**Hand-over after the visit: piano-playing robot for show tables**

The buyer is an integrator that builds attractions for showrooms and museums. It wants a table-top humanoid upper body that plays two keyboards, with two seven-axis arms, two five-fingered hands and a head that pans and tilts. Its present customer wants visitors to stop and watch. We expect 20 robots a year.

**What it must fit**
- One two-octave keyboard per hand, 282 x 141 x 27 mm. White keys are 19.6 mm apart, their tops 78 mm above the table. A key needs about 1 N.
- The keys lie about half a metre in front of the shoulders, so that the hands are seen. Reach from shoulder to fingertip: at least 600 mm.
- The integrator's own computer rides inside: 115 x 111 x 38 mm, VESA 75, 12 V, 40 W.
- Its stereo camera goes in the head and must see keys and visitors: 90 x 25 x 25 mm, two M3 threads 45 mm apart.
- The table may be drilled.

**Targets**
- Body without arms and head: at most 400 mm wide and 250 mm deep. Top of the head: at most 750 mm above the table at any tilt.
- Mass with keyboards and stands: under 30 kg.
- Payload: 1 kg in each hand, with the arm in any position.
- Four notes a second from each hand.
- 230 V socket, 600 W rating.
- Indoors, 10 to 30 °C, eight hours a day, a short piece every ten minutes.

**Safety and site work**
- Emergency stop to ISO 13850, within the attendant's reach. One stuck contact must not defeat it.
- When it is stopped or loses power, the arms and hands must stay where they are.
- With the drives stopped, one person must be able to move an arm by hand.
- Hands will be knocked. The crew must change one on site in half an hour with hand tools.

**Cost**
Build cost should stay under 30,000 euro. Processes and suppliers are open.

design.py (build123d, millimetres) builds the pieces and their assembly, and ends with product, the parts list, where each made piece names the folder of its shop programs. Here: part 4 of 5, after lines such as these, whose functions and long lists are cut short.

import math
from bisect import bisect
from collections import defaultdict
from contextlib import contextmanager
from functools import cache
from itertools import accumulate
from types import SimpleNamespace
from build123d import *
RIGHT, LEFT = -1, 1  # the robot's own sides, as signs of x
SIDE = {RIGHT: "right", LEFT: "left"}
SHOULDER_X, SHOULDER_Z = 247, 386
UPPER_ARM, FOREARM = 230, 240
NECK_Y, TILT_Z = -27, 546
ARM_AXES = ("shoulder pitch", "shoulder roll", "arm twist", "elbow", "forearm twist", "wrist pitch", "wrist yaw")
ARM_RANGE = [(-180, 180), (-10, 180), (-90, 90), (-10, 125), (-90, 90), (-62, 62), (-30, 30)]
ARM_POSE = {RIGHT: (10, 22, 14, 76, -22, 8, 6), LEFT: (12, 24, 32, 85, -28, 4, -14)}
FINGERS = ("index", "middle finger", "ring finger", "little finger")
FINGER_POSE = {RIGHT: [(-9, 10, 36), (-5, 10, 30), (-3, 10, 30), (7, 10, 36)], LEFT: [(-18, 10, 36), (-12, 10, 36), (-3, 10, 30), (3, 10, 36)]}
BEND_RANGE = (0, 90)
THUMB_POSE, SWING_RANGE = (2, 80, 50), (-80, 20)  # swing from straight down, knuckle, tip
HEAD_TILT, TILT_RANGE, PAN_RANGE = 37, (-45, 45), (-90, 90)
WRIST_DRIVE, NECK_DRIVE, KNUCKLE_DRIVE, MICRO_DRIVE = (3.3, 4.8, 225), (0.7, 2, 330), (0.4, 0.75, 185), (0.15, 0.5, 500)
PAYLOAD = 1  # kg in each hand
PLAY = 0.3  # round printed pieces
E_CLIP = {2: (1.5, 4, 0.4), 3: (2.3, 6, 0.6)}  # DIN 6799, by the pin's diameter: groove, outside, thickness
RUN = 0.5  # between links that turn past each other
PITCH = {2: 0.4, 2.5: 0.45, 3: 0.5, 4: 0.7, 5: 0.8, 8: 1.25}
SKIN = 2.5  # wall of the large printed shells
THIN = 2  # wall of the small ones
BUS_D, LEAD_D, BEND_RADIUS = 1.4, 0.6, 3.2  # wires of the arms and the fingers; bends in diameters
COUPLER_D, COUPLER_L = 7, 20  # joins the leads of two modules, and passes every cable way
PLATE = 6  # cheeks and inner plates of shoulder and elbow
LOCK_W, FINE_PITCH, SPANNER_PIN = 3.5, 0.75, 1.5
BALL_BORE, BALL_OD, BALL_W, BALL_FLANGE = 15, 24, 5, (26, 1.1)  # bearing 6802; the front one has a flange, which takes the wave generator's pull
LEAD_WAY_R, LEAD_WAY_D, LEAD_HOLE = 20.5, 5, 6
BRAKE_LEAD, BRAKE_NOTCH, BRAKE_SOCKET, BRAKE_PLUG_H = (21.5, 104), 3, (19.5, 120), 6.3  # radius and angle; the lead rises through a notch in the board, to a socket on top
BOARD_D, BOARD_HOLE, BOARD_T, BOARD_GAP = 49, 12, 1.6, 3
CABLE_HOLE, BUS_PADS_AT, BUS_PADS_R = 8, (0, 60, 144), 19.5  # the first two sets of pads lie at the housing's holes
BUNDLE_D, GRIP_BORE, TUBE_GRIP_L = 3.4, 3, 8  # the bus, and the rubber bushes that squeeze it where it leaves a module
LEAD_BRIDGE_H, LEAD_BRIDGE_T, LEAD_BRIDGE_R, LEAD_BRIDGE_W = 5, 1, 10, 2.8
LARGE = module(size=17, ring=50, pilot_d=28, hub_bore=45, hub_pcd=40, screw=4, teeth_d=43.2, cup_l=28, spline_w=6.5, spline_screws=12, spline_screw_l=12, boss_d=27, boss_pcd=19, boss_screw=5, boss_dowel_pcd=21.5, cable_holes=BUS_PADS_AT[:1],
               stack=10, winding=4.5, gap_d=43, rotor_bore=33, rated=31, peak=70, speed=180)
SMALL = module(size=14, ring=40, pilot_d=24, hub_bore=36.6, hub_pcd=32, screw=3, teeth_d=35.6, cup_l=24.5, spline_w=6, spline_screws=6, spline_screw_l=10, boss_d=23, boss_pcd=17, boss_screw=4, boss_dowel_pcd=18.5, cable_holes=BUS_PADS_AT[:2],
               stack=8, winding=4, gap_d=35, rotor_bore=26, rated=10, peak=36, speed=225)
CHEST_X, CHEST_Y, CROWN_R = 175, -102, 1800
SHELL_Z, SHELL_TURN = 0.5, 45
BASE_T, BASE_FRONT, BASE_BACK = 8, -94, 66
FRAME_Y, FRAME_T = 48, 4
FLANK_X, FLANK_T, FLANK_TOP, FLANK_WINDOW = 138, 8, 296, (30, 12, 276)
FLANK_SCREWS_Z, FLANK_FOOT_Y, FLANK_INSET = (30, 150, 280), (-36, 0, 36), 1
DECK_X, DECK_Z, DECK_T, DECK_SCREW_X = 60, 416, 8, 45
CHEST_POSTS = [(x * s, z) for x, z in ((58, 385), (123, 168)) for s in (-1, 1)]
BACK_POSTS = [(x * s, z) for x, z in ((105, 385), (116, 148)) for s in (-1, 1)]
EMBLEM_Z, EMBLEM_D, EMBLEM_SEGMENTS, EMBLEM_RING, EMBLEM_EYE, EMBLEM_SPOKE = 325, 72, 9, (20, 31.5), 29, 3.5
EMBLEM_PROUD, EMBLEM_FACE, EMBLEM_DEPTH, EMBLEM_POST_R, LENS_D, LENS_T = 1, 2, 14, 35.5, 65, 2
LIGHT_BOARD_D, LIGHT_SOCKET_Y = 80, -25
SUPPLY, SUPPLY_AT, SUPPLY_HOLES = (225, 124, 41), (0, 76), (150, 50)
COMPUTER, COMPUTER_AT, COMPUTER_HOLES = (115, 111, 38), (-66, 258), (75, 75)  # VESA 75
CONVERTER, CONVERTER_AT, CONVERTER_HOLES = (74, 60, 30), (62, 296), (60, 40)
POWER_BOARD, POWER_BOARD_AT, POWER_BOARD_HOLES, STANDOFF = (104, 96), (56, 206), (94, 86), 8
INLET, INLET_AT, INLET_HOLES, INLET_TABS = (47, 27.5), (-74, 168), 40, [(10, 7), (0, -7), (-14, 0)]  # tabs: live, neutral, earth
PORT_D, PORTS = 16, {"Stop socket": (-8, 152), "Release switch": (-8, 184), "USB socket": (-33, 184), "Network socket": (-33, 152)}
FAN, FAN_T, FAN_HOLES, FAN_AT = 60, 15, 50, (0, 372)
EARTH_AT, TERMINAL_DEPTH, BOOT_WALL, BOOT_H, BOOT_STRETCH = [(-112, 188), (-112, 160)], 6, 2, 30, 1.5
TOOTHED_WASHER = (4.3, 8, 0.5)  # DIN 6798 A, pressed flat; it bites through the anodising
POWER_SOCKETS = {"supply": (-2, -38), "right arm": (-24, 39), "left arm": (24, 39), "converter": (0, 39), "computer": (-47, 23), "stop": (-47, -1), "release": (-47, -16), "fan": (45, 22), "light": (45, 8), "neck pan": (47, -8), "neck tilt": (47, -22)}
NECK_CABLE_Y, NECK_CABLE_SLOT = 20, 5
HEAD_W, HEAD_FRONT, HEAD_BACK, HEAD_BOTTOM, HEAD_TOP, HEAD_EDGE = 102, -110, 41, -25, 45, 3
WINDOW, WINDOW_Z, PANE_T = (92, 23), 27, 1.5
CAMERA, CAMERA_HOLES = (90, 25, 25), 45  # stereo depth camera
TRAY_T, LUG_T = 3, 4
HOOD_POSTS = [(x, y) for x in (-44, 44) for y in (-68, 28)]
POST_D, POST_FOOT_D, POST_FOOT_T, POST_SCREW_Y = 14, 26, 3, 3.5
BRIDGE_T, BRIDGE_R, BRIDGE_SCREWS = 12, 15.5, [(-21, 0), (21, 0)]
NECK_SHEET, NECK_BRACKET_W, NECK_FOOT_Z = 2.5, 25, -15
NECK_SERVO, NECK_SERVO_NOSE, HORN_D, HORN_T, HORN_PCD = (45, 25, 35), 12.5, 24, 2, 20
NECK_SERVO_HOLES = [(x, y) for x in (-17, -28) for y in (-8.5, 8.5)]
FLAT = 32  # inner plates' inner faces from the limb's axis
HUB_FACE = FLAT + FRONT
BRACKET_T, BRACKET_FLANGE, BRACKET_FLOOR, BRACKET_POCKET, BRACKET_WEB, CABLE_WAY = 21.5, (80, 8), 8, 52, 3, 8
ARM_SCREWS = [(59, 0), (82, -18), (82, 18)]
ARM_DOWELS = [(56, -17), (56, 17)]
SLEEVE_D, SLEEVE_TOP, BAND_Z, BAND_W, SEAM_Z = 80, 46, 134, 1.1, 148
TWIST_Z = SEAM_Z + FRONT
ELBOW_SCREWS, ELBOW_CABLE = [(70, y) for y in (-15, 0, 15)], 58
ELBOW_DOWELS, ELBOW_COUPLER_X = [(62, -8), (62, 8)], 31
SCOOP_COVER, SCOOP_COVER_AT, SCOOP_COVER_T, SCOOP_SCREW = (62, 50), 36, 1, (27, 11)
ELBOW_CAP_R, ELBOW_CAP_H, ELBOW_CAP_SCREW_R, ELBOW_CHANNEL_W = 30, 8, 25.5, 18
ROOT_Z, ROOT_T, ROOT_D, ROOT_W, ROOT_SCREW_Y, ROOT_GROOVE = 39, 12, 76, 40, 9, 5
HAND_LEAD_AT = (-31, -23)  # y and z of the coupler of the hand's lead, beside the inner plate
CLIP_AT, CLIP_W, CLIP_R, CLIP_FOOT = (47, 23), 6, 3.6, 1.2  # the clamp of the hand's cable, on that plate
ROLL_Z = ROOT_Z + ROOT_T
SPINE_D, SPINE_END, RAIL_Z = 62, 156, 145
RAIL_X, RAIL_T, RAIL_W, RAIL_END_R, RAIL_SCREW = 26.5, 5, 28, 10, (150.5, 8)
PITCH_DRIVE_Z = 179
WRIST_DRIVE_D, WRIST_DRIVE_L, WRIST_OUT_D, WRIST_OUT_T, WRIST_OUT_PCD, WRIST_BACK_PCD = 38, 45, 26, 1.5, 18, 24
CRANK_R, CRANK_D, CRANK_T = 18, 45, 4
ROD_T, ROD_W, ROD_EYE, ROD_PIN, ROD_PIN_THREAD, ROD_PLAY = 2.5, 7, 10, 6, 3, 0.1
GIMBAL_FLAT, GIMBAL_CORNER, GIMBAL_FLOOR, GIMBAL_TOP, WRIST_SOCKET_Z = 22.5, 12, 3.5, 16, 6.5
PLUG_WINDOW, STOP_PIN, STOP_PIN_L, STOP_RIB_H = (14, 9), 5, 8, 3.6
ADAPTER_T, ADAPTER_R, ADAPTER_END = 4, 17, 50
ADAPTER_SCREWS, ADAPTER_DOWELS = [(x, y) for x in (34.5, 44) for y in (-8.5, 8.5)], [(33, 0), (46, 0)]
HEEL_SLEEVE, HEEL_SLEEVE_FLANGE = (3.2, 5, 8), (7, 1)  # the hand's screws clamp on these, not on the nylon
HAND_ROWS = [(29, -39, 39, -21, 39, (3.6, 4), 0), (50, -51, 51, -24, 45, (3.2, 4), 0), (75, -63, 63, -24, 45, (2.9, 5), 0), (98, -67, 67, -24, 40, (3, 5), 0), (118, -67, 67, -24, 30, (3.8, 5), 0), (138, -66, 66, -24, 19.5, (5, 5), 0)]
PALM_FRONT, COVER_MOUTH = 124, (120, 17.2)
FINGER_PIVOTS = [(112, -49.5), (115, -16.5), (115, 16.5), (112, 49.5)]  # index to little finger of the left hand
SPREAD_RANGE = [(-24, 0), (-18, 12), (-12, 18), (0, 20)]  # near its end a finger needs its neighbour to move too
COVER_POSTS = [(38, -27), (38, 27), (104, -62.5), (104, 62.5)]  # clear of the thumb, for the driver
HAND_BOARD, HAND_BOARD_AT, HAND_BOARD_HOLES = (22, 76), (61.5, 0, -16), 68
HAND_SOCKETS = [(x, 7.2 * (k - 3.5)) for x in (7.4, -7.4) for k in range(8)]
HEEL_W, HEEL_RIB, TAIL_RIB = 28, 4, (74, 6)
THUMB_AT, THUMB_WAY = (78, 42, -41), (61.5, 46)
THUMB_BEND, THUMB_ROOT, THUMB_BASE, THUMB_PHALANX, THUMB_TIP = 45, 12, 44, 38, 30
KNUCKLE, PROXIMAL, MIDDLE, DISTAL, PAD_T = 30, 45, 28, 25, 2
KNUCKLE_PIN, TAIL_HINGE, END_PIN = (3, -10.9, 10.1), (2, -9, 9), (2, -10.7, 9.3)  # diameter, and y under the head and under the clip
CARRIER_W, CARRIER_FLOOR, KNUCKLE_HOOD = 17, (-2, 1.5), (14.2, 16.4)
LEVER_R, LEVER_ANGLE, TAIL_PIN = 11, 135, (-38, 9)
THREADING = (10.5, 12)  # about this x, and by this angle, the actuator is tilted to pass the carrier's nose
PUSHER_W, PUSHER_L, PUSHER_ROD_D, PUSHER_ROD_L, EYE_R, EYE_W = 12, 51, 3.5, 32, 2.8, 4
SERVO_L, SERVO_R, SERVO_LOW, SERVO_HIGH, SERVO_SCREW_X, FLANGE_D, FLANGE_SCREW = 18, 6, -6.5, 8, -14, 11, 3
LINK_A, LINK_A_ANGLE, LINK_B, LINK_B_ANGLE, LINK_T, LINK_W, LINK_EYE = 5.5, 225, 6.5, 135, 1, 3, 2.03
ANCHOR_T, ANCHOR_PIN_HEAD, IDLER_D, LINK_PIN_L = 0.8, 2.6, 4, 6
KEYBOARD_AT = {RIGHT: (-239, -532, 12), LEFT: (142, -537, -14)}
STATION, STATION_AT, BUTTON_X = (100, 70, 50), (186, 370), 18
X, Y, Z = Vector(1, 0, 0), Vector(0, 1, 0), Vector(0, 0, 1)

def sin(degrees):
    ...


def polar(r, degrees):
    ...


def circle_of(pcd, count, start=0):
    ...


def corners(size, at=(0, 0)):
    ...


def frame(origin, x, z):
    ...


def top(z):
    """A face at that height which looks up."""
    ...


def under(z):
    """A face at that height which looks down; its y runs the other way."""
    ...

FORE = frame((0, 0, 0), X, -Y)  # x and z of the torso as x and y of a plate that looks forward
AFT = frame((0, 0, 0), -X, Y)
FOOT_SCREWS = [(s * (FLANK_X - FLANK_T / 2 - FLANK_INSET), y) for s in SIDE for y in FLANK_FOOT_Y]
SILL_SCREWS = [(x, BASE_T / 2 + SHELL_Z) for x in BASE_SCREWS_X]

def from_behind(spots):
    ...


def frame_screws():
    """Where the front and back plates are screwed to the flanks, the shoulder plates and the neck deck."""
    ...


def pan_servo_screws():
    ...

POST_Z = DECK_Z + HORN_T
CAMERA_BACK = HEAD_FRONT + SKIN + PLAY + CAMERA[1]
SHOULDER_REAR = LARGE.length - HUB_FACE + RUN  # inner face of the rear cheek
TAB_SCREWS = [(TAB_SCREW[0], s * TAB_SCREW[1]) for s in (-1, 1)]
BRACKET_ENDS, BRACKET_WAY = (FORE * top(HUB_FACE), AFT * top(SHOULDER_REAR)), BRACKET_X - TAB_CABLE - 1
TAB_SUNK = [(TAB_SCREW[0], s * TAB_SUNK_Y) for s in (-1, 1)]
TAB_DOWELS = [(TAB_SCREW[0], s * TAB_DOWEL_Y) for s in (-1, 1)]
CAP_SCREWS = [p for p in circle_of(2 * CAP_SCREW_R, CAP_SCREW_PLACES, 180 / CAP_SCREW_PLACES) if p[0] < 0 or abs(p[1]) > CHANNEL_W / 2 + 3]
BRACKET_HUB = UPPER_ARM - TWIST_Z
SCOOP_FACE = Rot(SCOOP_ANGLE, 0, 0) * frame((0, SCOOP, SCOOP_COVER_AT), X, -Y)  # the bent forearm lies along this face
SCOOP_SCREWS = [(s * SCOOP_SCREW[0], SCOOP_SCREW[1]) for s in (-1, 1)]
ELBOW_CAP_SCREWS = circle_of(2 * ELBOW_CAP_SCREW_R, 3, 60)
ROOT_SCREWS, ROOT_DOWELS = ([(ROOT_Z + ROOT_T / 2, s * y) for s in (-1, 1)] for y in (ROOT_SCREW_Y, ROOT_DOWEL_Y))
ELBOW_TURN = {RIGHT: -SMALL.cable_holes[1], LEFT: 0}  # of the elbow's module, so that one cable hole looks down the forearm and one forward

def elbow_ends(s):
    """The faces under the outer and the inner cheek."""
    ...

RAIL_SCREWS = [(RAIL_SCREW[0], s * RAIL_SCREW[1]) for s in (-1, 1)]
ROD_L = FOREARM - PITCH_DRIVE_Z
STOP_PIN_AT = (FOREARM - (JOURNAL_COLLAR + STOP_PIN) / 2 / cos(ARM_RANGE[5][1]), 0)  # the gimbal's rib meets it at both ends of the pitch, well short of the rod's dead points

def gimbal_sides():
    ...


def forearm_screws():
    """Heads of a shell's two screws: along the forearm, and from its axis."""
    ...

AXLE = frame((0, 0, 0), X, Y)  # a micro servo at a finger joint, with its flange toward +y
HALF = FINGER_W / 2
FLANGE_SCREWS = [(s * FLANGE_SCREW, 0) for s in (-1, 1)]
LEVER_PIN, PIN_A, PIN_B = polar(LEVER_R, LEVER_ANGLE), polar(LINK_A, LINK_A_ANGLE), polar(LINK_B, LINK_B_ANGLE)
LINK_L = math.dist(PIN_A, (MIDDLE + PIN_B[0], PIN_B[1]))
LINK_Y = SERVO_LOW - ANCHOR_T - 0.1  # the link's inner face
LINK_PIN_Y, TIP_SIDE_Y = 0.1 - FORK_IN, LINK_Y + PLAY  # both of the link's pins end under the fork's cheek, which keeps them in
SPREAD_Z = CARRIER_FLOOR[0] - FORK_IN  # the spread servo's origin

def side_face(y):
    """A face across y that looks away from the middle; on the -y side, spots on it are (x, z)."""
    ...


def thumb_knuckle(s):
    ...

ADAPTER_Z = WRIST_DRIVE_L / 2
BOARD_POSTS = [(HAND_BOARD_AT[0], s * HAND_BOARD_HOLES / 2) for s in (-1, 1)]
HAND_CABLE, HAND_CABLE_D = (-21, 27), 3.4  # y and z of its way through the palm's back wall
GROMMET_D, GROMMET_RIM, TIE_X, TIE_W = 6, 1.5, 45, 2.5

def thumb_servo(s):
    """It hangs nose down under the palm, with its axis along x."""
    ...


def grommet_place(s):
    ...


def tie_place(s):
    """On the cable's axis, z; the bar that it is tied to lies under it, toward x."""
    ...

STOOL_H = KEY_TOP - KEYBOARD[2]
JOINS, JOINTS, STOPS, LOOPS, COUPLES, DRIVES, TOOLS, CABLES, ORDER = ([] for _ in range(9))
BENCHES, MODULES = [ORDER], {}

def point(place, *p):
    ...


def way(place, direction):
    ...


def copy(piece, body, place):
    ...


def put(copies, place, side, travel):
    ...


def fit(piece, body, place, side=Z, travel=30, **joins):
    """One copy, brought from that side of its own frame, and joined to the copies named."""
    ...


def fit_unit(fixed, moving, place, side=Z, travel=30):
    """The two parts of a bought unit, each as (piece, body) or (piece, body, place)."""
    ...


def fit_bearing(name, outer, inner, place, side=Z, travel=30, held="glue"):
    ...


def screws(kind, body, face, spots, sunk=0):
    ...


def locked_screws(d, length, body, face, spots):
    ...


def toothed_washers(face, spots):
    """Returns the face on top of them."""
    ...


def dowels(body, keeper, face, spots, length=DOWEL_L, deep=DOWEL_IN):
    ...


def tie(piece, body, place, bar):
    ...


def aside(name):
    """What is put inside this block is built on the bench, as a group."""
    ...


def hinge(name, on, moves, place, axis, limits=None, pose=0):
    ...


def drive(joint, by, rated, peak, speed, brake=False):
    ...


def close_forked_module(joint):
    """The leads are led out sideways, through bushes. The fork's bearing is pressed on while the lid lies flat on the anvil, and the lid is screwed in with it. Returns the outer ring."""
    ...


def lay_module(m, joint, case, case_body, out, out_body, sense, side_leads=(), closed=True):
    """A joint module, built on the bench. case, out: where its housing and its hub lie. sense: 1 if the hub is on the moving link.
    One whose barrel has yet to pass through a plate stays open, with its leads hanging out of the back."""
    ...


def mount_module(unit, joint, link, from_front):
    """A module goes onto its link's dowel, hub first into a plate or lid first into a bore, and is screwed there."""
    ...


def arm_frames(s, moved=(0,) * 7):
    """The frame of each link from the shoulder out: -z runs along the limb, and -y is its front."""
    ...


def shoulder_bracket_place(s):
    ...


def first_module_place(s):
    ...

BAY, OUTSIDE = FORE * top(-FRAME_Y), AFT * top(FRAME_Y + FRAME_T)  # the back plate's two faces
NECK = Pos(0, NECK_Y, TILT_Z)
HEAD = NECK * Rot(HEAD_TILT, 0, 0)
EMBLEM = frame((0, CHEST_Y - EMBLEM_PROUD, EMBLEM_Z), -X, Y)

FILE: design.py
def lay_torso():
    body, here = "torso", Location()
    with aside("back plate") as electrics:
        fit("Back plate", body, FORE * top(-FRAME_Y - FRAME_T))
        for piece, at, pattern in (("Power supply", SUPPLY_AT, SUPPLY_HOLES), ("Computer", COMPUTER_AT, COMPUTER_HOLES), ("Converter", CONVERTER_AT, CONVERTER_HOLES)):
            fit(piece, body, BAY * Pos(*at))
            screws("Cap screw M4x8", body, OUTSIDE, from_behind(corners(pattern, at)))
        feet = corners(POWER_BOARD_HOLES, POWER_BOARD_AT)
        put([copy("Standoff", body, BAY * Pos(*spot)) for spot in feet], BAY, Z, 20)
        for piece, at in PORTS.items():
            fit(piece, body, OUTSIDE * Pos(*from_behind([at])[0]), Z, 40)
            fit("Socket nut", body, BAY * Pos(*at))
        fit("Power board", body, BAY * Pos(*POWER_BOARD_AT, STANDOFF), Z, 50)
        screws("Cap screw M3x6", body, BAY * top(STANDOFF + BOARD_T), feet)
        inlet = OUTSIDE * Pos(*from_behind([INLET_AT])[0])
        mains = fit("Mains inlet", body, inlet, Z, 40)
        locked_screws(3, 8, body, inlet * top(3), [(0, s * INLET_HOLES / 2) for s in (-1, 1)])
        fit("Inlet boot", body, BAY * Pos(*INLET_AT), Z, 40, press=mains)
        fit("Fan", body, BAY * Pos(*FAN_AT))
        locked_screws(4, 20, body, BAY * top(FAN_T), corners((FAN_HOLES, FAN_HOLES), FAN_AT))
        lugs = toothed_washers(BAY, EARTH_AT)
        put([copy("Earth lug", body, lugs * Pos(*spot)) for spot in EARTH_AT], BAY, Z, 30)
        locked_screws(4, 8, body, lugs * top(1), EARTH_AT)
    with aside("chest") as chest:
        shell = fit("Chest shell", body, Rot(0, 0, -SHELL_TURN))
        bezel = fit("Emblem bezel", body, EMBLEM, glue=shell)
        fit("Emblem lens", body, EMBLEM * top(EMBLEM_FACE), glue=bezel)
        fit("Light board", body, EMBLEM * frame((0, 0, EMBLEM_DEPTH + BOARD_T), -X, -Z), -Z)
        screws("Tapping screw 2.2x6.5", body, EMBLEM * top(EMBLEM_DEPTH + BOARD_T), circle_of(2 * EMBLEM_POST_R + 1, 3, 90))
    with aside("neck deck") as deck:
        fit("Neck deck", body, top(DECK_Z))
        servo = fit_unit(("Neck servo case", body), ("Neck servo horn", "neck"), frame((0, NECK_Y, DECK_Z), -Y, Z), -Z)
        screws("Cap screw M2.5x12", body, top(DECK_Z + DECK_T), pan_servo_screws())
        post = fit("Neck post", "neck", Pos(0, NECK_Y, POST_Z))
        screws("Cap screw M2.5x6", "neck", Pos(0, NECK_Y, POST_Z + POST_FOOT_T), circle_of(HORN_PCD, 4, 45))
        seat = Pos(0, NECK_Y, DECK_Z + DECK_T)
        bridge = fit("Neck bridge", body, seat, Z, 120)
        fit_bearing("Neck bearing", (body, bridge), ("neck", post), seat * top(BRIDGE_T - BALL_W), Z, 110)
        screws("Cap screw M4x20", body, seat * top(BRIDGE_T), BRIDGE_SCREWS)
    hinge("neck pan", body, "neck", NECK, Z, PAN_RANGE)
    drive("neck pan", servo, *NECK_DRIVE)
    shoulders = []
    for s, side in SIDE.items():
        case, joint = first_module_place(s), f"{side} shoulder pitch"
        hinge(joint, body, f"{side} shoulder", arm_frames(s)[0], -X, ARM_RANGE[0], ARM_POSE[s][0])
        unit = lay_module(LARGE, joint, case, body, shoulder_bracket_place(s) * under(0), f"{side} shoulder", 1, LARGE.cable_holes)
        with aside(f"{side} shoulder plate") as group:
            mount_module(unit, joint, fit("Shoulder plate", body, frame((s * CHEST_X, 0, SHOULDER_Z), Z, -s * X)), False)
        shoulders.append(group)
    with aside("frame") as skeleton:
        fit("Base plate", body, here)
        for s in SIDE:
            fit("Flank plate", body, frame((s * FLANK_X, 0, 0), Z, -s * X), X)
        screws("Sunk screw M4x16", body, under(0), FOOT_SCREWS)
        fit("Front plate", body, FORE * top(FRAME_Y))
        face = FORE * top(FRAME_Y + FRAME_T)
        screws("Cap screw M4x12", body, face, [spot for spot in frame_screws() if spot[1] in FLANK_SCREWS_Z])
        for group in (*shoulders, deck):
            put([group], here, Y, 120)
        screws("Cap screw M4x12", body, face, [spot for spot in frame_screws() if spot[1] not in FLANK_SCREWS_Z])
        put([electrics], here, Y, 80)
        screws("Cap screw M4x12", body, toothed_washers(OUTSIDE, from_behind(frame_screws())), from_behind(frame_screws()))  # they earth the flanks and shoulder plates
        put([chest], here, -Y, 120)
        screws("Tapping screw 2.9x13", body, AFT * top(-FRAME_Y), from_behind(CHEST_POSTS))
        screws("Sunk screw M3x10", body, FORE * top(SKIN - BASE_FRONT), SILL_SCREWS)
        put([copy("Back shell", body, Rot(0, 0, -SHELL_TURN))], here, Y, 120)
        screws("Cap screw M4x8", body, OUTSIDE * top(4), from_behind(BACK_POSTS))
    return skeleton


def lay_head():
    with aside("head tray") as tray:
        fit("Head tray", "head", HEAD)
        fit("Camera", "head", HEAD * frame((0, CAMERA_BACK, WINDOW_Z), X, -Y))
        screws("Cap screw M3x8", "head", HEAD * AFT * top(CAMERA_BACK + LUG_T), [(s * CAMERA_HOLES / 2, WINDOW_Z) for s in (-1, 1)])
    fit("Neck bracket", "neck", NECK)
    screws("Sunk screw M2.5x10", "neck", NECK * top(NECK_FOOT_Z), [(0, s * POST_SCREW_Y) for s in (-1, 1)])
    axle = frame((NECK_SERVO[2] / 2, 0, 0), -Z, X)
    servo = fit_unit(("Neck servo case", "neck"), ("Neck servo horn", "head", HEAD * axle), NECK * axle)
    screws("Cap screw M2.5x8", "neck", NECK * axle * under(-NECK_SERVO[2] - NECK_SHEET), NECK_SERVO_HOLES)
    put([tray], HEAD, -Y, 120)
    screws("Cap screw M2.5x8", "head", HEAD * axle * top(HORN_T + LUG_T), circle_of(HORN_PCD, 4, 45))
    hood = fit("Head hood", "head", HEAD, Z, 80)
    screws("Tapping screw 2.9x9.5", "head", HEAD * under(HEAD_BOTTOM), [(x, -y) for x, y in HOOD_POSTS])
    fit("Window pane", "head", HEAD * FORE * Pos(0, WINDOW_Z, -HEAD_FRONT - PANE_T), glue=hood)
    hinge("neck tilt", "neck", "head", NECK, X, TILT_RANGE, HEAD_TILT)
    drive("neck tilt", servo, *NECK_DRIVE)


# ---------------------------------------------------------------- fingers and hands
def fit_servo(joint, on, moves, at, bent, limits, angle, side=-Z, anchor=None):
    """A micro servo in the nest at one place, and the hinge that it drives; bent is where the next link lies. An anchor goes over its idler first."""
    parts = ("Micro servo case", on, at * AXLE), ("Micro servo output", moves, bent * AXLE)
    if anchor:
        with aside(f"{joint} servo") as group:
            servo = fit_unit(*parts, at)
            put([anchor], at, -Y, 10)
        put([group], at, side, 30)
    else:
        servo = fit_unit(*parts, at, side)
    screws("Sunk screw M2x10", on, at * side_face(-HALF), [(SERVO_SCREW_X, 0)])
    hinge(joint, on, moves, at, Y, limits, angle)
    drive(joint, servo, *MICRO_DRIVE)
    return servo


def fork_screws(body, place):
    screws("Sunk screw M2x6", body, place * side_face(HALF), FLANGE_SCREWS)
    screws("Sunk screw M2x6", body, place * side_face(-HALF), [(0, 0)])


def cross_pin(d, length, body, place, spot, start=None, **join):
    return fit(f"Pin {d}x{length}", body, place * frame((spot[0], -length / 2 if start is None else start, spot[1]), X, Y), -Z, length + 12, **join)


def fit_pivot(pin, body, place, spot, fork):
    """A headed pin, pressed through a fork so that it doesn't turn there, and its clip."""
    d, head, clip = pin
    seat = place * frame((spot[0], head, spot[1]), X, Y)
    name = fit(f"Hinge pin {d}x{clip - head:g}", body, seat, -Z, 35, press=fork)
    fit(f"E-clip {E_CLIP[d][0]}", body, seat * top(clip - head) * Rot(0, 0, -90), -X, 15, clamp=name)


def end_joint(bend):
    """How far the crossed link bends the end joint, and where its two pins then lie on the middle phalanx."""
    a = polar(LINK_A, LINK_A_ANGLE + bend)
    reach = math.dist(a, (MIDDLE, 0))
    angle = math.degrees(math.atan2(a[1], a[0] - MIDDLE) - math.acos((reach**2 + LINK_B**2 - LINK_L**2) / (2 * reach * LINK_B))) % 360
    x, z = polar(LINK_B, angle)
    return LINK_B_ANGLE - angle, a, (MIDDLE + x, z)


def actuator_line(knuckle):
    """From the tail pin to the rod's eye: length, and how far it dips."""
    x, z = polar(LEVER_R, LEVER_ANGLE - knuckle)
    run, drop = KNUCKLE + x - TAIL_PIN[0], TAIL_PIN[1] - z
    return math.hypot(run, drop), math.degrees(math.atan2(drop, run))


def finger_frames(hand, s, k, pressed=0, fanned=0):
    (x, y), (spread, knuckle, bend) = FINGER_PIVOTS[k], FINGER_POSE[s][k]
    seat = hand * Pos(x, s * y, 0)
    carrier = seat * Rot(0, 0, s * (spread + fanned))
    proximal = carrier * Pos(KNUCKLE, 0, 0) * Rot(0, knuckle + pressed, 0)
    middle = proximal * Pos(PROXIMAL, 0, 0) * Rot(0, bend, 0)
    return seat, carrier, proximal, middle, middle * Pos(MIDDLE, 0, 0) * Rot(0, end_joint(bend)[0], 0)


def lay_finger(hand, s, k):
    name, palm_body, (spread, knuckle, bend) = f"{SIDE[s]} {FINGERS[k]}", f"{SIDE[s]} hand", FINGER_POSE[s][k]
    seat, carrier, proximal, middle, distal = finger_frames(hand, s, k)
    holder, pusher, rod, first, second, third, coupler = (f"{name} {link}" for link in ("carrier", "actuator", "actuator rod", "proximal", "middle", "distal", "link"))
    length, dip = actuator_line(knuckle)
    tail = carrier * Pos(TAIL_PIN[0], 0, TAIL_PIN[1]) * Rot(0, dip, 0)
    _, a, b = end_joint(bend)
    hinge(f"{name} spread", palm_body, holder, seat, s * Z, SPREAD_RANGE[k], spread)
    hinge(f"{name} knuckle", holder, first, proximal, Y, BEND_RANGE, knuckle)
    plate = proximal * Pos(PROXIMAL, 0, 0) * side_face(SERVO_LOW)
    with aside(f"{name} anchor") as anchor:
        fit("Anchor pin", first, plate * Pos(*PIN_A), -Z, 10, press=fit("Link anchor", first, plate))
    with aside(f"{name} outer joints") as outer:
        bone = fit("Proximal phalanx", first, proximal)
        fit_servo(f"{name} middle joint", first, second, proximal * Pos(PROXIMAL, 0, 0), middle, BEND_RANGE, bend, anchor=anchor)
        fit("Finger link", coupler, middle * frame((a[0], LINK_Y, a[1]), (b[0] - a[0], 0, b[1] - a[1]), -Y), Z, 10)
        tip = fit("Distal phalanx", third, distal, X)
        cross_pin(2, LINK_PIN_L, third, distal, PIN_B, LINK_PIN_Y, press=tip)
        fork = fit("Middle phalanx", second, middle, (Z + X / 3).normalized())
        fork_screws(second, middle)
        fit_pivot(END_PIN, second, middle, (MIDDLE, 0), fork)
        fit("Finger pad", third, distal * frame((DISTAL, 0, 0), Y, X), glue=tip)
        actuator = fit_unit(("Finger actuator case", pusher), ("Finger actuator rod", rod, tail * Pos(length, 0, 0)), tail, -X)
        cross_pin(2, 12, first, proximal, LEVER_PIN, press=bone)  # the carrier's cheeks shut this pin in
    with aside(name) as group:
        base = fit("Finger carrier", holder, carrier)
        spreader = fit_unit(("Micro servo case", palm_body), ("Micro servo output", holder, carrier * top(SPREAD_Z)), seat * top(SPREAD_Z), -Z)
        screws("Sunk screw M2x6", holder, carrier * top(CARRIER_FLOOR[1]), FLANGE_SCREWS)
        put([outer], carrier * Rot(0, THREADING[1], 0), X, 100)  # tail first through the nose, and then swung level
        BENCHES[-1][-1]["turn"] = {"at": point(carrier, THREADING[0], 0, TAIL_PIN[1]), "axis": way(carrier, Y), "angle": THREADING[1]}
        fit_pivot(KNUCKLE_PIN, holder, carrier, (KNUCKLE, 0), base)
        fit_pivot(TAIL_HINGE, holder, carrier, TAIL_PIN, base)
    hinge(f"{name} actuator swing", holder, pusher, tail, Y)
    JOINTS.append({"name": f"{name} stroke", "type": "slide", "on": pusher, "moves": rod, "at": point(tail, PUSHER_L, 0, 0), "axis": way(tail, X), "range": [round(actuator_line(end)[0] - length, 2) for end in BEND_RANGE]})
    hinge(f"{name} end joint", second, third, distal, Y)
    hinge(f"{name} link swing", first, coupler, middle * Pos(a[0], LINK_Y, a[1]), Y)
    LOOPS.append({"between": [rod, first], "at": point(tail, length, 0, 0), "axis": way(tail, Y)})
    LOOPS.append({"between": [coupler, third], "at": point(middle, b[0], LINK_Y, b[1]), "axis": way(middle, Y)})
    drive(f"{name} spread", spreader, *MICRO_DRIVE)
    drive(f"{name} knuckle", actuator, *KNUCKLE_DRIVE)
    return group


def thumb_frames(hand, s):
    swing, knuckle, bend = THUMB_POSE
    seat = hand * thumb_servo(s) * AXLE.inverse()
    base = seat * Rot(0, swing, 0)
    first = base * thumb_knuckle(s) * Rot(0, knuckle, 0)
    return seat, base, first, first * Pos(THUMB_PHALANX, 0, 0) * Rot(0, bend, 0)


def lay_hand(hand, s):
    side = SIDE[s]
    body, Side = f"{side} hand", side.title()
    seat, base, first, tip = thumb_frames(hand, s)
    links = [f"{side} thumb {link}" for link in ("base", "phalanx", "end")]
    with aside(f"{side} thumb") as thumb:
        fit(f"{Side} thumb base", links[0], base)
        fit_servo(f"{side} thumb knuckle", links[0], links[1], base * thumb_knuckle(s), first, BEND_RANGE, THUMB_POSE[1])
        fit("Thumb phalanx", links[1], first, X)
        fork_screws(links[1], first)
        fit_servo(f"{side} thumb tip", links[1], links[2], first * Pos(THUMB_PHALANX, 0, 0), tip, BEND_RANGE, THUMB_POSE[2])
        end = fit("Thumb tip", links[2], tip, X)
        fork_screws(links[2], tip)
        fit("Finger pad", links[2], tip * frame((THUMB_TIP, 0, 0), Y, X), glue=end)
    fingers = [lay_finger(hand, s, k) for k in range(len(FINGERS))]
    with aside(body) as group:
        heel = fit(f"{Side} palm", body, hand)
        for spot in ADAPTER_SCREWS:
            fit("Heel sleeve", body, hand * Pos(*spot, ADAPTER_Z - HEEL_SLEEVE[2]), -Z, 50, glue=heel)
        fit("Hand board", body, hand * Pos(HAND_BOARD_AT))
        screws("Tapping screw 2.2x6.5", body, hand * top(HAND_BOARD_AT[2] + BOARD_T), BOARD_POSTS)
        for finger in fingers:
            put([finger], hand, Z, 40)
        screws("Cap screw M2x10", body, hand * under(SPREAD_Z + SERVO_LOW - 3), [(x + SERVO_SCREW_X, y) for x, y in FINGER_PIVOTS])
        fit_servo(f"{side} thumb swing", body, links[0], seat, base, SWING_RANGE, THUMB_POSE[0], X)
        put([thumb], base, X, 30)
        fork_screws(links[0], base)
    return group


# ---------------------------------------------------------------- arms
def arm_couplers(s):
    """Where the leads of one module meet those of the next, from the shoulder to the hand: the body, and a frame with z along the lead"""
    side, (f1, f2, f3, f4, *_) = SIDE[s], arm_frames(s)
    cheek, near = HUB_FACE + PLATE, 7.5
    return [(f"{side} shoulder", f1 * frame((-s * (near + COUPLER_L), -cheek - COUPLER_D / 2 - PLAY, 0), -Y, s * X)),
            (f"{side} upper arm", f2 * frame((0, near + COUPLER_L, 5 - SLEEVE_TOP), X, -Y)),
            (f"{side} elbow bracket", f3 * frame((s * (cheek + ELBOW_CAP_H - THIN - COUPLER_D / 2 - PLAY), 0, ELBOW_COUPLER_X + COUPLER_L), s * X, -Z)),
            (f"{side} forearm root", f4 * frame((-s * (near + COUPLER_L), 0, -ROOT_Z - RUN), Y, s * X)),
            (f"{side} forearm root", f4 * frame((-s * (FLAT + PLATE + CLIP_R), *HAND_LEAD_AT), -Y, -Z))]


def lay_arm(s):
    side, pose = SIDE[s], ARM_POSE[s]
    f1, f2, f3, f4, f5, f6, f7 = arm_frames(s)
    shoulder, upper, elbow, root, forearm, wrist, hand_body_name = (f"{side} {link}" for link in ("shoulder", "upper arm", "elbow bracket", "forearm root", "forearm", "gimbal", "hand"))
    Side, (_, roll, twist, bend, turn, pitch, yaw) = side.title(), (f"{side} {axis}" for axis in ARM_AXES)
    couplers = arm_couplers(s)
    join_leads = lambda k, way_in=X: fit("Bus coupler", *couplers[k], way_in, 50)

    # shoulder roll: the hub is on the front cheek, and the housing swings with the upper arm
    front, rear = f1 * frame((0, -HUB_FACE, 0), -s * X, -Y), f1 * frame((0, SHOULDER_REAR, 0), -s * X, Y)
    case2, case3 = f2 * frame((0, -HUB_FACE, 0), -Z, Y), f2 * top(-TWIST_Z)
    hinge(roll, shoulder, upper, f1, -s * Y, ARM_RANGE[1], pose[1])
    unit2 = lay_module(LARGE, roll, case2, upper, front * under(0) * Rot(0, 0, 30), shoulder, -1, LARGE.cable_holes, closed=False)
    hinge(twist, upper, elbow, f3, -s * Z, ARM_RANGE[2], pose[2])
    unit3 = lay_module(SMALL, twist, case3, upper, f3 * top(BRACKET_HUB), elbow, 1)
    with aside(upper) as upper_arm:
        sleeve, flat = fit("Upper arm sleeve", upper, f2 * under(0)), f2 * frame((0, -FLAT, 0), -Z, -Y)
        mount_module(unit3, twist, sleeve, True)
        with aside(f"{roll} plate") as plated:
            mount_module(unit2, roll, fit("Upper arm front plate", upper, flat), False)
        dowels(upper, sleeve, flat, ARM_DOWELS)
        put([plated], f2, -Y, 110)
        screws("Sunk screw M3x12", upper, flat * top(PLATE), ARM_SCREWS)
        fit("Upper arm rear plate", upper, f2 * frame((0, FLAT, 0), -Z, Y), Z, 40)
        screws("Sunk screw M3x12", upper, f2 * frame((0, FLAT + PLATE, 0), -Z, Y), ARM_SCREWS)
        roll_bearing = close_forked_module(roll)
        join_leads(1)
        bracket = fit(f"{Side} elbow bracket", elbow, f3, -Z)
        screws("Cap screw M3x12", elbow, f3 * under(BRACKET_HUB - PLATE), circle_of(SMALL.hub_pcd, 6))
        fit("Scoop cover", elbow, f3 * SCOOP_FACE)
        screws("Cap screw M2x5", elbow, f3 * SCOOP_FACE * top(SCOOP_COVER_T), SCOOP_SCREWS)
        fit("Shoulder front cheek", shoulder, front)
        screws("Cap screw M4x12", shoulder, front * top(PLATE), circle_of(LARGE.hub_pcd, 6, 30))

    # elbow: the hub is on the outer cheek; forearm twist: the hub is on the forearm's root
    outer, inner = (f3 * end for end in elbow_ends(s))
    spine = f5 * under(FOREARM)
    case4, case5, hub5 = f4 * frame((s * HUB_FACE, 0, 0), -Z, -s * X) * Rot(0, 0, ELBOW_TURN[s]), spine * top(ROLL_Z) * Rot(0, 0, 90), f4 * frame((0, 0, -ROLL_Z), Y, -Z)
    hinge(bend, elbow, root, f3, -X, ARM_RANGE[3], pose[3])
    unit4 = lay_module(SMALL, bend, case4, root, outer * under(0) * Rot(0, 0, 30), elbow, -1, SMALL.cable_holes, closed=False)
    hinge(turn, root, forearm, f5, -s * Z, ARM_RANGE[4], pose[4])
    unit5 = lay_module(SMALL, turn, case5, forearm, hub5, root, -1)

    # wrist: a crank and a rod tilt the gimbal, which carries the last drive
    gimbal, hand = f6 * frame((0, 0, 0), X, -Y), f7 * frame((0, 0, 0), -Z, -Y)
    drive_back = spine * frame((-RAIL_X, 0, PITCH_DRIVE_Z), -Y, X)
    swung = drive_back * Rot(0, 0, -pose[5])
    rod = swung * Pos(CRANK_R, 0, WRIST_DRIVE_L + CRANK_T + ROD_PLAY) * Rot(0, 0, pose[5] - 90)
    hinge(pitch, forearm, wrist, f5, -X, ARM_RANGE[5], pose[5])
    hinge(f"{pitch} crank", forearm, f"{side} crank", swung, -Z)
    hinge(f"{pitch} rod", f"{side} crank", f"{side} wrist rod", rod, -Z)
    LOOPS.append({"between": [f"{side} wrist rod", wrist], "at": point(rod, ROD_L, 0, 0), "axis": way(rod, Z)})
    hinge(yaw, wrist, hand_body_name, f6, s * Y, ARM_RANGE[6], pose[6])
    with aside(f"{side} wrist") as wrist_group:
        cup = fit("Wrist gimbal", wrist, gimbal)
        journals = [fit("Pin 6x12", wrist, gimbal * face * top(RAIL_X + RAIL_T - GIMBAL_FLAT - 12), glue=cup) for face in gimbal_sides()]
        yaw_drive = fit_unit(("Wrist drive case", wrist), ("Wrist drive output", hand_body_name, hand * top(-ADAPTER_Z)), gimbal * top(-ADAPTER_Z) * Rot(0, 0, 90), Z, 50)
        screws("Sunk screw M3x8", wrist, gimbal * under(-ADAPTER_Z - GIMBAL_FLOOR), circle_of(WRIST_BACK_PCD, 4, 45))
        with aside(f"{side} adapter") as adapter:
            dowels(hand_body_name, fit("Hand adapter", hand_body_name, hand * top(ADAPTER_Z)), hand * under(ADAPTER_Z), ADAPTER_DOWELS, deep=ADAPTER_T)
        put([adapter], hand, Z, 30)
        screws("Sunk screw M3x8", hand_body_name, hand * top(ADAPTER_Z + ADAPTER_T), circle_of(WRIST_OUT_PCD, 4, 45))
        rails = [spine * frame((k * RAIL_X, 0, 0), Z, k * X) for k in (-1, 1)]
        rail = fit("Wrist rail", forearm, rails[0])
        fit_bearing("Wrist bearing", (forearm, rail), (wrist, journals[0]), rails[0] * Pos(FOREARM, 0, 0))
        stop = fit(f"Pin {STOP_PIN}x{STOP_PIN_L}", forearm, rails[0] * Pos(*STOP_PIN_AT, RAIL_T - STOP_PIN_L), press=rail)
        pitch_drive = fit_unit(("Wrist drive case", forearm), ("Wrist drive output", f"{side} crank", swung), drive_back)
        screws("Sunk screw M3x10", forearm, rails[0] * Pos(PITCH_DRIVE_Z, 0, RAIL_T), circle_of(WRIST_BACK_PCD, 4, 45))
        crank = fit("Wrist crank", f"{side} crank", swung * top(WRIST_DRIVE_L))
        screws("Sunk screw M3x8", f"{side} crank", swung * top(WRIST_DRIVE_L + CRANK_T), circle_of(WRIST_OUT_PCD, 4, 45))
        fit("Wrist rod", f"{side} wrist rod", rod)
        fit("Shoulder screw", f"{side} crank", rod * top(-ROD_PLAY))
        fit("Shoulder screw", wrist, rod * Pos(ROD_L, 0, -ROD_PLAY))
        rail = fit("Wrist rail", forearm, rails[1])
        fit_bearing("Wrist bearing", (forearm, rail), (wrist, journals[1]), rails[1] * Pos(FOREARM, 0, 0))
        fit_bearing("Wrist bearing", (forearm, rail), (f"{side} crank", crank), rails[1] * Pos(PITCH_DRIVE_Z, 0, 0))
    STOPS.extend({"joint": pitch, "at": end - pose[5], "between": [cup, stop]} for end in ARM_RANGE[5])
    drive(pitch, pitch_drive, *WRIST_DRIVE)
    drive(yaw, yaw_drive, *WRIST_DRIVE)
    with aside(forearm) as forearm_group:
        mount_module(unit5, turn, fit("Forearm spine", forearm, spine), True)
        block_of_root = fit("Forearm root", root, f4 * under(-ROOT_Z), -Z)
        screws("Cap screw M3x12", root, hub5 * under(-PLATE), circle_of(SMALL.hub_pcd, 6))
        flats = [f4 * frame((k * FLAT, 0, 0), -Z, k * X) for k in (s, -s)]
        for flat in flats:
            dowels(root, block_of_root, flat, ROOT_DOWELS)
        with aside(f"{bend} plate") as plated:
            nose = fit(f"{Side} forearm outer plate", root, flats[0])
            mount_module(unit4, bend, nose, False)
        put([plated], f4, s * X, 100)
        screws("Sunk screw M4x16", root, flats[0] * top(PLATE), ROOT_SCREWS)
        fit("Forearm inner plate", root, flats[1])
        screws("Sunk screw M4x16", root, flats[1] * top(PLATE), ROOT_SCREWS)
        bend_bearing = close_forked_module(bend)
        join_leads(3, -Z)
        fit("Elbow outer cheek", elbow, outer)
        screws("Cap screw M3x12", elbow, outer * top(PLATE), circle_of(SMALL.hub_pcd, 6, 30))
        put([wrist_group], spine, Z, 40)
        for rail in rails:
            screws("Sunk screw M4x12", forearm, rail * top(RAIL_T), RAIL_SCREWS)
        for k in (-1, 1):
            shell = spine * frame((0, 0, 0), Z, k * Y)
            fit("Forearm shell", forearm, shell, Z, 50)
            for x, head in forearm_screws():
                screws("Sunk screw M3x8", forearm, shell * top(head), [(x, 0)])
    STOPS.append({"joint": bend, "at": ARM_RANGE[3][0] - pose[3], "between": [nose, bracket]})
    hand_group = lay_hand(hand, s)
    TOOLS.append({"on": f"{Side} palm-1", "at": point(hand, PALM_FRONT, 0, HAND_ROWS[2][3]), "payload_kg": PAYLOAD})

    # onto the torso, from the shoulder out
    neck = shoulder_bracket_place(s)
    yoke = fit("Shoulder bracket", shoulder, neck)
    screws("Cap screw M4x16", shoulder, neck * top(BRACKET_FLOOR), circle_of(LARGE.hub_pcd, 6))
    for face in (front, rear):
        dowels(shoulder, yoke, face, TAB_DOWELS)
    put([upper_arm], front, Z, 130)
    screws("Sunk screw M4x16", shoulder, front * top(PLATE), TAB_SUNK)
    screws("Cap screw M4x16", shoulder, front * top(PLATE), TAB_SCREWS)
    join_leads(0)
    fit("Shoulder cap", shoulder, front * top(PLATE))
    screws("Sunk screw M2x6", shoulder, front * top(PLATE + THIN), CAP_SCREWS)
    fit("Shoulder rear cheek", shoulder, rear, glue=roll_bearing)
    screws("Cap screw M4x16", shoulder, rear * top(PLATE), TAB_SCREWS)
    for face in (outer, inner):
        dowels(elbow, bracket, face, ELBOW_DOWELS)
    put([forearm_group], outer, Z, 120)
    screws("Sunk screw M4x16", elbow, outer * top(PLATE), ELBOW_SCREWS)
    join_leads(2)
    fit("Elbow cap", elbow, outer * top(PLATE))
    screws("Cap screw M2x10", elbow, outer * top(PLATE + ELBOW_CAP_H - 2.5), ELBOW_CAP_SCREWS)
    fit("Elbow inner cheek", elbow, inner, glue=bend_bearing)
    screws("Sunk screw M4x16", elbow, inner * top(PLATE), ELBOW_SCREWS)
    # The hand goes on open. Its cable is plugged, tied and clamped, and the cover comes last.
    heads = hand * top(ADAPTER_Z - HEEL_SLEEVE[2])
    put([hand_group], hand, -Z, 70)
    screws("Cap screw M3x12", hand_body_name, heads * under(0), ADAPTER_SCREWS, sunk=40)
    fit("Grommet", hand_body_name, hand * grommet_place(s), X, 15, snap=f"{Side} palm-1")
    tie("Cable tie", hand_body_name, hand * tie_place(s), f"{Side} palm-1")
    join_leads(4)
    clamp = f4 * frame((-s * (FLAT + PLATE), -CLIP_AT[1], -CLIP_AT[0]), -Y, -s * X)
    fit("Cable clamp", root, clamp, X)
    screws("Cap screw M3x6", root, clamp * top(CLIP_FOOT), [(0, 0)])
    fit(f"{Side} hand cover", hand_body_name, hand, Z, 50)
    screws("Tapping screw 2.2x9.5", hand_body_name, hand * under(-3), COVER_POSTS, sunk=25)


def lay_table():
    for x, y, turn in KEYBOARD_AT.values():
        place = Pos(x, y, 0) * Rot(0, 0, turn)
        stool = fit("Stool", "torso", place, -Y, 200)
        case, _ = fit_unit(("Keyboard case", "torso"), ("Keyboard keys", "torso"), place * top(STOOL_H), -Y, 200)
        JOINS.append([case, stool, "rests"])
    place = Pos(*STATION_AT)
    put([copy("Stop station", "torso", place), *(copy(piece, "torso", place * Pos(k * BUTTON_X, 0, STATION[2])) for piece, k in (("Start button", -1), ("Stop button", 1)))], place, Z, 80)


def lay_out():
    skeleton = lay_torso()
    ORDER.append({"put": [skeleton]})
    lay_head()
    for s in (LEFT, RIGHT):
        lay_arm(s)
    lay_table()


# ================================================================ cables
PAIR = ("red plastic", "black plastic")
BUS = (*PAIR, "yellow plastic")  # supply, return and data; the arms' twisted CAN pair is drawn as one strand
ARM_BUS = (*BUS, "blue plastic")  # and the twisted pair that feeds and frees the brakes
HAND_BOW = {RIGHT: [((68, -46, -120), (0.4, -0.4, -1)), ((64, -80, -198), (-0.6, -0.1, -1))],  # points and directions of each hand's cable, from the elbow
            LEFT: [((-5, -58, -125), (1, -0.3, -1)), ((40, -48, -205), (0, 0.25, -1))]}
# A module's leads are soldered to its board on the bench, and end outside it in a keyed coupler. The plugs of the other leads are not drawn


def cable(d, finishes, *stations):
    """A cable, or a bundle with one strand for each finish, through corners (body, frame, x, y, z), which it rounds."""
    finishes = [finishes] if isinstance(finishes, str) else finishes
    spread = 0.52 * d / sin(180 / len(finishes)) if len(finishes) > 1 else 0
    points = [(place * Pos(*p)).position for _, place, *p in stations]
    ways = [(b - a).normalized() for a, b in zip(points, points[1:])]
    side = Plane(points[0], z_dir=ways[0]).x_dir * spread
    marks = [(stations[0][0], points[0], ways[0], side)]
    for (body, *_), corner, a, b in zip(stations[1:], points[1:], ways, ways[1:]):
        turn = a.get_angle(b)
        if turn < 1:
            marks.append((body, corner, a, side))
            continue
        tangent = (BEND_RADIUS * d + spread) * math.tan(math.radians(turn / 2))
        marks.append((body, corner - a * tangent, a, side))
        side = side.rotate(Axis((0, 0, 0), a.cross(b)), turn)
        marks.append((body, corner + b * tangent, b, side))
    marks.append((stations[-1][0], points[-1], ways[-1], side))
    for k, finish in enumerate(finishes):
        through = [[body, [round(v, 2) for v in p + off.rotate(Axis((0, 0, 0), along), 360 * k / len(finishes))], [round(v, 3) for v in along]] for body, p, along, off in marks]
        CABLES.append({"d": d, "finish": finish, "through": through})

def bow(d, finish, *stations):
    """A free cable through places (body, frame, point, direction)."""
    CABLES.append({"d": d, "finish": finish, "through": [[body, point(place, *p), way(place, Vector(along).normalized())] for body, place, p, along in stations]})


def on(body, place, *points):
    return [(body, place, *p) for p in points]


def in_bay(*points):
    """x, height above the table, and distance in front of the back plate."""
    return on("torso", BAY, *points)


def jumper(d, finish, a, b, rise):
    cable(d, finish, *in_bay(a, (*a[:2], rise), (*b[:2], rise), b))


def terminal(size, at, x):
    return at[0] + x, at[1] + size[1] / 2 - 4, size[2] - TERMINAL_DEPTH


def socket(name, aside_by=0):
    return POWER_BOARD_AT[0] + POWER_SOCKETS[name][0] + aside_by, POWER_BOARD_AT[1] + POWER_SOCKETS[name][1], STANDOFF + BOARD_T + 8


def from_pads(j, angle, rise):
    return on(j.case_body, j.case, *((*polar(BUS_PADS_R, angle), z) for z in (j.m.board_z + 1, rise)))


def through_hole(j, angle, clear):
    """From the driver board out through the housing."""
    return from_pads(j, angle, j.m.cable_z) + on(j.case_body, j.case, (*polar(j.m.tube_d / 2 + clear, angle), j.m.cable_z))


def through_tube(j, beyond):
    """From the driver board over its bridge, down the cable tube, and out past the hub."""
    tied = j.m.bridge_z + LEAD_BRIDGE_T + BUNDLE_D / 2
    return from_pads(j, BUS_PADS_AT[2], tied - 0.5) + on(j.case_body, j.case, (0, 0, tied + 1.5)) + on(j.out_body, j.out, (0, 0, TUBE_GRIP_L), (0, 0, -beyond))


def through_lid(j, beyond):
    """From the driver board out through the lid."""
    low_z = j.m.liner_z + 3.3
    return from_pads(j, BUS_PADS_AT[0], low_z) + on(j.case_body, j.case, (0, 0, low_z), (0, 0, j.m.length + beyond))


def wire_torso():
    live, neutral, earth = ((INLET_AT[0] + x, INLET_AT[1] + y, 22) for x, y in INLET_TABS)
    lugs, supply = [(x, z - 12, 1 + TOOTHED_WASHER[2]) for x, z in EARTH_AT], lambda x: terminal(SUPPLY, SUPPLY_AT, x)
    computer, converter = lambda x: terminal(COMPUTER, COMPUTER_AT, x), lambda x: terminal(CONVERTER, CONVERTER_AT, x)
    jumper(2.8, "brown plastic", live, supply(-52), 50)
    jumper(2.8, "blue plastic", neutral, supply(-68), 50)
    jumper(2.8, "#9acd32 plastic", earth, lugs[0], 42)
    jumper(2.8, "#9acd32 plastic", lugs[1], supply(-84), 56)
    jumper(3.4, "red plastic", supply(48), socket("supply", -4), 52)
    jumper(3.4, "black plastic", supply(62), socket("supply", 4), 52)
    jumper(4, "black rubber", socket("converter"), converter(-6), 48)
    jumper(4, "black rubber", converter(-24), computer(40), 54)
    jumper(4, "grey plastic", computer(24), socket("computer"), 62)
    jumper(3, "yellow plastic", socket("stop"), (*PORTS["Stop socket"], 8), 40)
    jumper(2.4, "yellow plastic", socket("release"), (*PORTS["Release switch"], 20), 32)
    jumper(3.5, "black rubber", (*PORTS["USB socket"], 8), computer(-8), 68)
    jumper(3.5, "blue plastic", (*PORTS["Network socket"], 8), computer(-24), 76)
    fan, light, pan, tilt = (socket(name) for name in ("fan", "light", "neck pan", "neck tilt"))
    jumper(1.2, PAIR, fan, (FAN_AT[0] + 20, FAN_AT[1] - 29, FAN_T), 44)
    cable(1.2, PAIR, *in_bay(light, (*light[:2], 80), (0, EMBLEM_Z + LIGHT_SOCKET_Y, 80)), *on("torso", EMBLEM, (0, LIGHT_SOCKET_Y, EMBLEM_DEPTH + BOARD_T + 6)))
    servo_end = NECK_Y + NECK_SERVO[0] - NECK_SERVO_NOSE
    cable(BUS_D, BUS, *in_bay(pan, (*pan[:2], 70), (6, 350, 70)), *on("torso", Location(), (8, 22, 372), (6, 22, DECK_Z - 20), (6, servo_end, DECK_Z - 20)))
    cable(BUS_D, ["black plastic"] * 3, *in_bay(tilt, (*tilt[:2], 64), (0, 350, 64)), *on("torso", Location(), (1, 28, 372), (3, 28, DECK_Z - 14), (2, NECK_CABLE_Y, 432), (2, NECK_CABLE_Y, 462), (2, NECK_CABLE_Y + 14, 485)),
          *on("neck", NECK, (2, 20, -38), (2, 22, 4), (2, NECK_SERVO[1] / 2, 9)))
    cable(3.5, "black rubber", *in_bay(computer(8), (*computer(8)[:2], 56)), *on("torso", Location(), (-12, -8, 345), (-8, NECK_CABLE_Y + 3, 372), (-2, NECK_CABLE_Y, 425), (-2, NECK_CABLE_Y, 462), (-20, NECK_CABLE_Y + 34, 486)),
          *on("head", HEAD, (-5, 31, -42), (-5, 28, -12), (-30, 24, 4), (-37, -30, WINDOW_Z), (-37, CAMERA_BACK, WINDOW_Z)))
    x, z = PORTS["Stop socket"]
    cable(5, "black rubber", *on("torso", Location(), (x, FRAME_Y + FRAME_T + 8, z), (x, 125, z), (x + 20, 165, 2.5), (STATION_AT[0], 250, 2.5), (STATION_AT[0], 295, 20), (STATION_AT[0], STATION_AT[1] - STATION[1] / 2, 20)))


def wire_arm(s):
    side = SIDE[s]
    *_, f3, f4, f5, f6, f7 = arm_frames(s)
    a1, a2, a3, a4, a5 = (MODULES[f"{side} {axis}"] for axis in ARM_AXES[:5])
    for j in (a1, a2, a3, a4, a5):
        cable(1.4, ("red plastic", "yellow plastic", "blue plastic"), *on(j.case_body, j.case, (-LEAD_WAY_R, 0, j.m.shield_z - 1), (-LEAD_WAY_R, 0, j.m.board_z)))
        lead, plug, plug_z = polar(*BRAKE_LEAD), polar(*BRAKE_SOCKET), j.m.board_z + BOARD_T + BRAKE_PLUG_H
        cable(LEAD_D, PAIR, *on(j.case_body, j.case, (*lead, j.m.back_z), (*lead, plug_z + 3), (*plug, plug_z + 3), (*plug, plug_z - 2)))
    plug, bracket, spine, gimbal = socket(f"{side} arm"), shoulder_bracket_place(s), f5 * under(FOREARM), f6 * frame((0, 0, 0), X, -Y)
    cable(BUS_D, ARM_BUS, *in_bay(plug, (*plug[:2], 72), (s * 86, 300, 72)), *through_hole(a1, 0, 22)[::-1])
    straight, forward = SMALL.cable_holes[::s]
    under_shoulder_cap, under_elbow_cap, below_roll = PLATE + COUPLER_D / 2 + PLAY, PLATE + ELBOW_CAP_H - THIN - COUPLER_D / 2 - PLAY, SLEEVE_TOP - 5
    runs = [(through_tube(a1, BRACKET_WAY) + on(a1.out_body, bracket, (0, -HUB_FACE - under_shoulder_cap, BRACKET_WAY)), through_tube(a2, under_shoulder_cap)),
            (through_hole(a2, 0, below_roll - LARGE.tube_d / 2), through_lid(a3, TWIST_Z - SMALL.length - below_roll)),
            (through_tube(a3, BRACKET_HUB - ELBOW_CABLE) + on(a3.out_body, f3, (s * (HUB_FACE + under_elbow_cap), 0, ELBOW_CABLE)), through_tube(a4, under_elbow_cap)),
            (through_hole(a4, straight, ROOT_Z + RUN - SMALL.tube_d / 2), through_tube(a5, ROOT_T - RUN))]
    *couplers, hand_coupler = arm_couplers(s)
    for (before, after), coupler in zip(runs, couplers):
        for lead, mouth in ((before, 0), (after, COUPLER_L)):
            cable(BUS_D, ARM_BUS, *lead, *on(*coupler, (0, 0, mouth), (0, 0, COUPLER_L / 2)))
    plug_x = WRIST_SOCKET_Z - RAIL_X
    cable(BUS_D, BUS, *through_lid(a5, 15.5), *on(a5.case_body, spine, (plug_x * 0.7, -20, SPINE_END + 3.5), (plug_x, -25, SPINE_END + 11), (plug_x, -25, PITCH_DRIVE_Z), (plug_x, -WRIST_DRIVE_D / 2 + 4, PITCH_DRIVE_Z)))
    cable(BUS_D, BUS, *on(a5.case_body, spine, (plug_x, -WRIST_DRIVE_D / 2 + 4, PITCH_DRIVE_Z + 2), (plug_x, -25, PITCH_DRIVE_Z + 2), (14, -24, PITCH_DRIVE_Z - 6), (14, -24, PITCH_DRIVE_Z + 15), (2, -23, PITCH_DRIVE_Z + 21)),
          *on(f"{side} gimbal", gimbal, (0, 34, WRIST_SOCKET_Z - ADAPTER_Z), (0, WRIST_DRIVE_D / 2 - 4, WRIST_SOCKET_Z - ADAPTER_Z)))
    hand = f7 * frame((0, 0, 0), -Z, -Y)
    y, z = s * HAND_CABLE[0], HAND_CABLE[1]
    board_x = HAND_BOARD_AT[0]
    cable(BUS_D, ["black plastic"] * 3, *through_hole(a4, forward, 1), *on(*hand_coupler, (0, 0, -2.5), (0, 0, COUPLER_L / 2)))
    clamped, palm_body = CLIP_AT[0] + HAND_LEAD_AT[1] + CLIP_W / 2, f"{side} hand"
    # Between clamp and grommet lies a free bow of 265; forearm and wrist, all at the ends of their ranges, take up 251. Nothing slides.
    bow(HAND_CABLE_D, "black rubber", (*hand_coupler, (0, 0, COUPLER_L / 2), Z), (*hand_coupler, (0, 0, clamped), Z),
        *((body, f4, *station) for body, station in zip((a4.case_body, a5.case_body), HAND_BOW[s])),
        (palm_body, hand, (HAND_ROWS[0][0] - 4, y, z), X), (palm_body, hand, (TIE_X + TIE_W, y, z), X),
        (palm_body, hand, (board_x, y / 2, 15), (0.2, s, -1)), (palm_body, hand, (board_x, 0, HAND_BOARD_AT[2] + 8), -Z))
    wire_hand(hand, s)


def wire_hand(hand, s):
    side, board_x, board_z = SIDE[s], HAND_BOARD_AT[0], HAND_BOARD_AT[2] + BOARD_T + 4.5
    palm_body, lead = f"{side} hand", lambda *stations: cable(LEAD_D, ["white plastic"] * 3, *stations)
    front, rear = ([(board_x + x, s * y, board_z) for x, y in row] for row in (HAND_SOCKETS[:8], HAND_SOCKETS[8:]))
    over = lambda plug, rise: (*plug[:2], board_z + rise)
    for k, (x, y) in enumerate(FINGER_PIVOTS):
        name, (_, carrier, proximal, _, _) = f"{side} {FINGERS[k]}", finger_frames(hand, s, k)
        y, gap, rib = s * y, s * (-33, -5, 5, 33)[k], sum(TAIL_RIB)
        inward = -math.copysign(1, y)
        outer, inner = (front[2 * k + n] for n in ((0, 1) if k < 2 else (1, 0)))
        lead(*on(palm_body, hand, (x - SERVO_L, y, -9), (x - SERVO_L - 7, y, -9), (rib + 3, gap, -9), (TAIL_RIB[0] - 2, gap, -9), outer))
        tail = carrier * Pos(TAIL_PIN[0], 0, TAIL_PIN[1]) * Rot(0, actuator_line(FINGER_POSE[s][k][1])[1], 0)
        lead(*on(f"{name} actuator", tail, (-3.5, 0, 0), (-10, 0, 0), (-14, 0, 9)), *on(palm_body, hand, (board_x - 4, y * 0.55, 30), over(rear[k + 3], 22), rear[k + 3]))
        lane = y + inward * (SERVO_R + THIN + 2.2)
        lead(*on(f"{name} proximal", proximal, (PROXIMAL - SERVO_L + 3, 0, -SERVO_R), (PROXIMAL - SERVO_L + 3, 0, -14)),
             *on(palm_body, hand, (PALM_FRONT + 12, lane, -17), (PALM_FRONT + 4, lane, -12), (rib + 12, lane, -12), (rib + 3, gap + inward * 4, -12), (TAIL_RIB[0] - 2, gap + inward * 4, -12), inner))
    _, base, first, _ = thumb_frames(hand, s)
    x, y = THUMB_AT[0] - 1, -s * THUMB_AT[1] * 0.93
    lead(*on(palm_body, hand, (x, y, THUMB_AT[2] + SERVO_L), (x, y, -11), (board_x + 2, -s * 20, -4), rear[2]))
    knuckle, x, y = base * thumb_knuckle(s), THUMB_WAY[0], -s * THUMB_WAY[1]
    lead(*on(f"{side} thumb base", knuckle, (3 - SERVO_L, 0, -SERVO_R), (3 - SERVO_L, 0, -17)), *on(palm_body, hand, (x - 4, y * 0.6, -56), (x - 1, y, -34), (x - 1, y, -4), rear[0]))
    lead(*on(f"{side} thumb phalanx", first, (THUMB_PHALANX + 3 - SERVO_L, 3, -SERVO_R), (THUMB_PHALANX + 3 - SERVO_L, 3, -13), (THUMB_PHALANX + 3 - SERVO_L, 19, -13)),
         *on(f"{side} thumb base", knuckle, (6 - SERVO_L, 19, -13), (3 - SERVO_L, 3, -17)), *on(palm_body, hand, (x - 1, y * 0.6, -56), (x + 1, y, -34), (x + 1, y, -2), rear[1]))


def lay_cables():
    wire_torso()
    for s in SIDE:
        wire_arm(s)


# ================================================================ what each piece is
ALU, ALU_SHEET, WHITE, CHEST_WHITE = "aluminium 6061-T6", "aluminium 5052-H32", "#e6e6e8 paint", "#d3d1cc paint"


def made(material, finish, *names, **more):
    return {name: {"folder": name.lower().replace(" ", "_"), "material": material, "finish": finish, **more} for name in names}


def bought(name, finish, material, grams, *threads, **more):
    return {"bought": name, "finish": finish, "material": material, "grams": grams, **({"threads": [t for group in threads for t in group]} if threads else {}), **more}


def tapped(face, spots, d, depth, pitch=None, male=False):
    return [{"male": male, "d": d, "pitch": pitch or PITCH[d], "from": point(face, *spot, 0), "to": point(face, *spot, -depth)} for spot in spots]


def fine_thread(d, z, length, male):
    return tapped(top(z), [(0, 0)], d, length, FINE_PITCH, male)
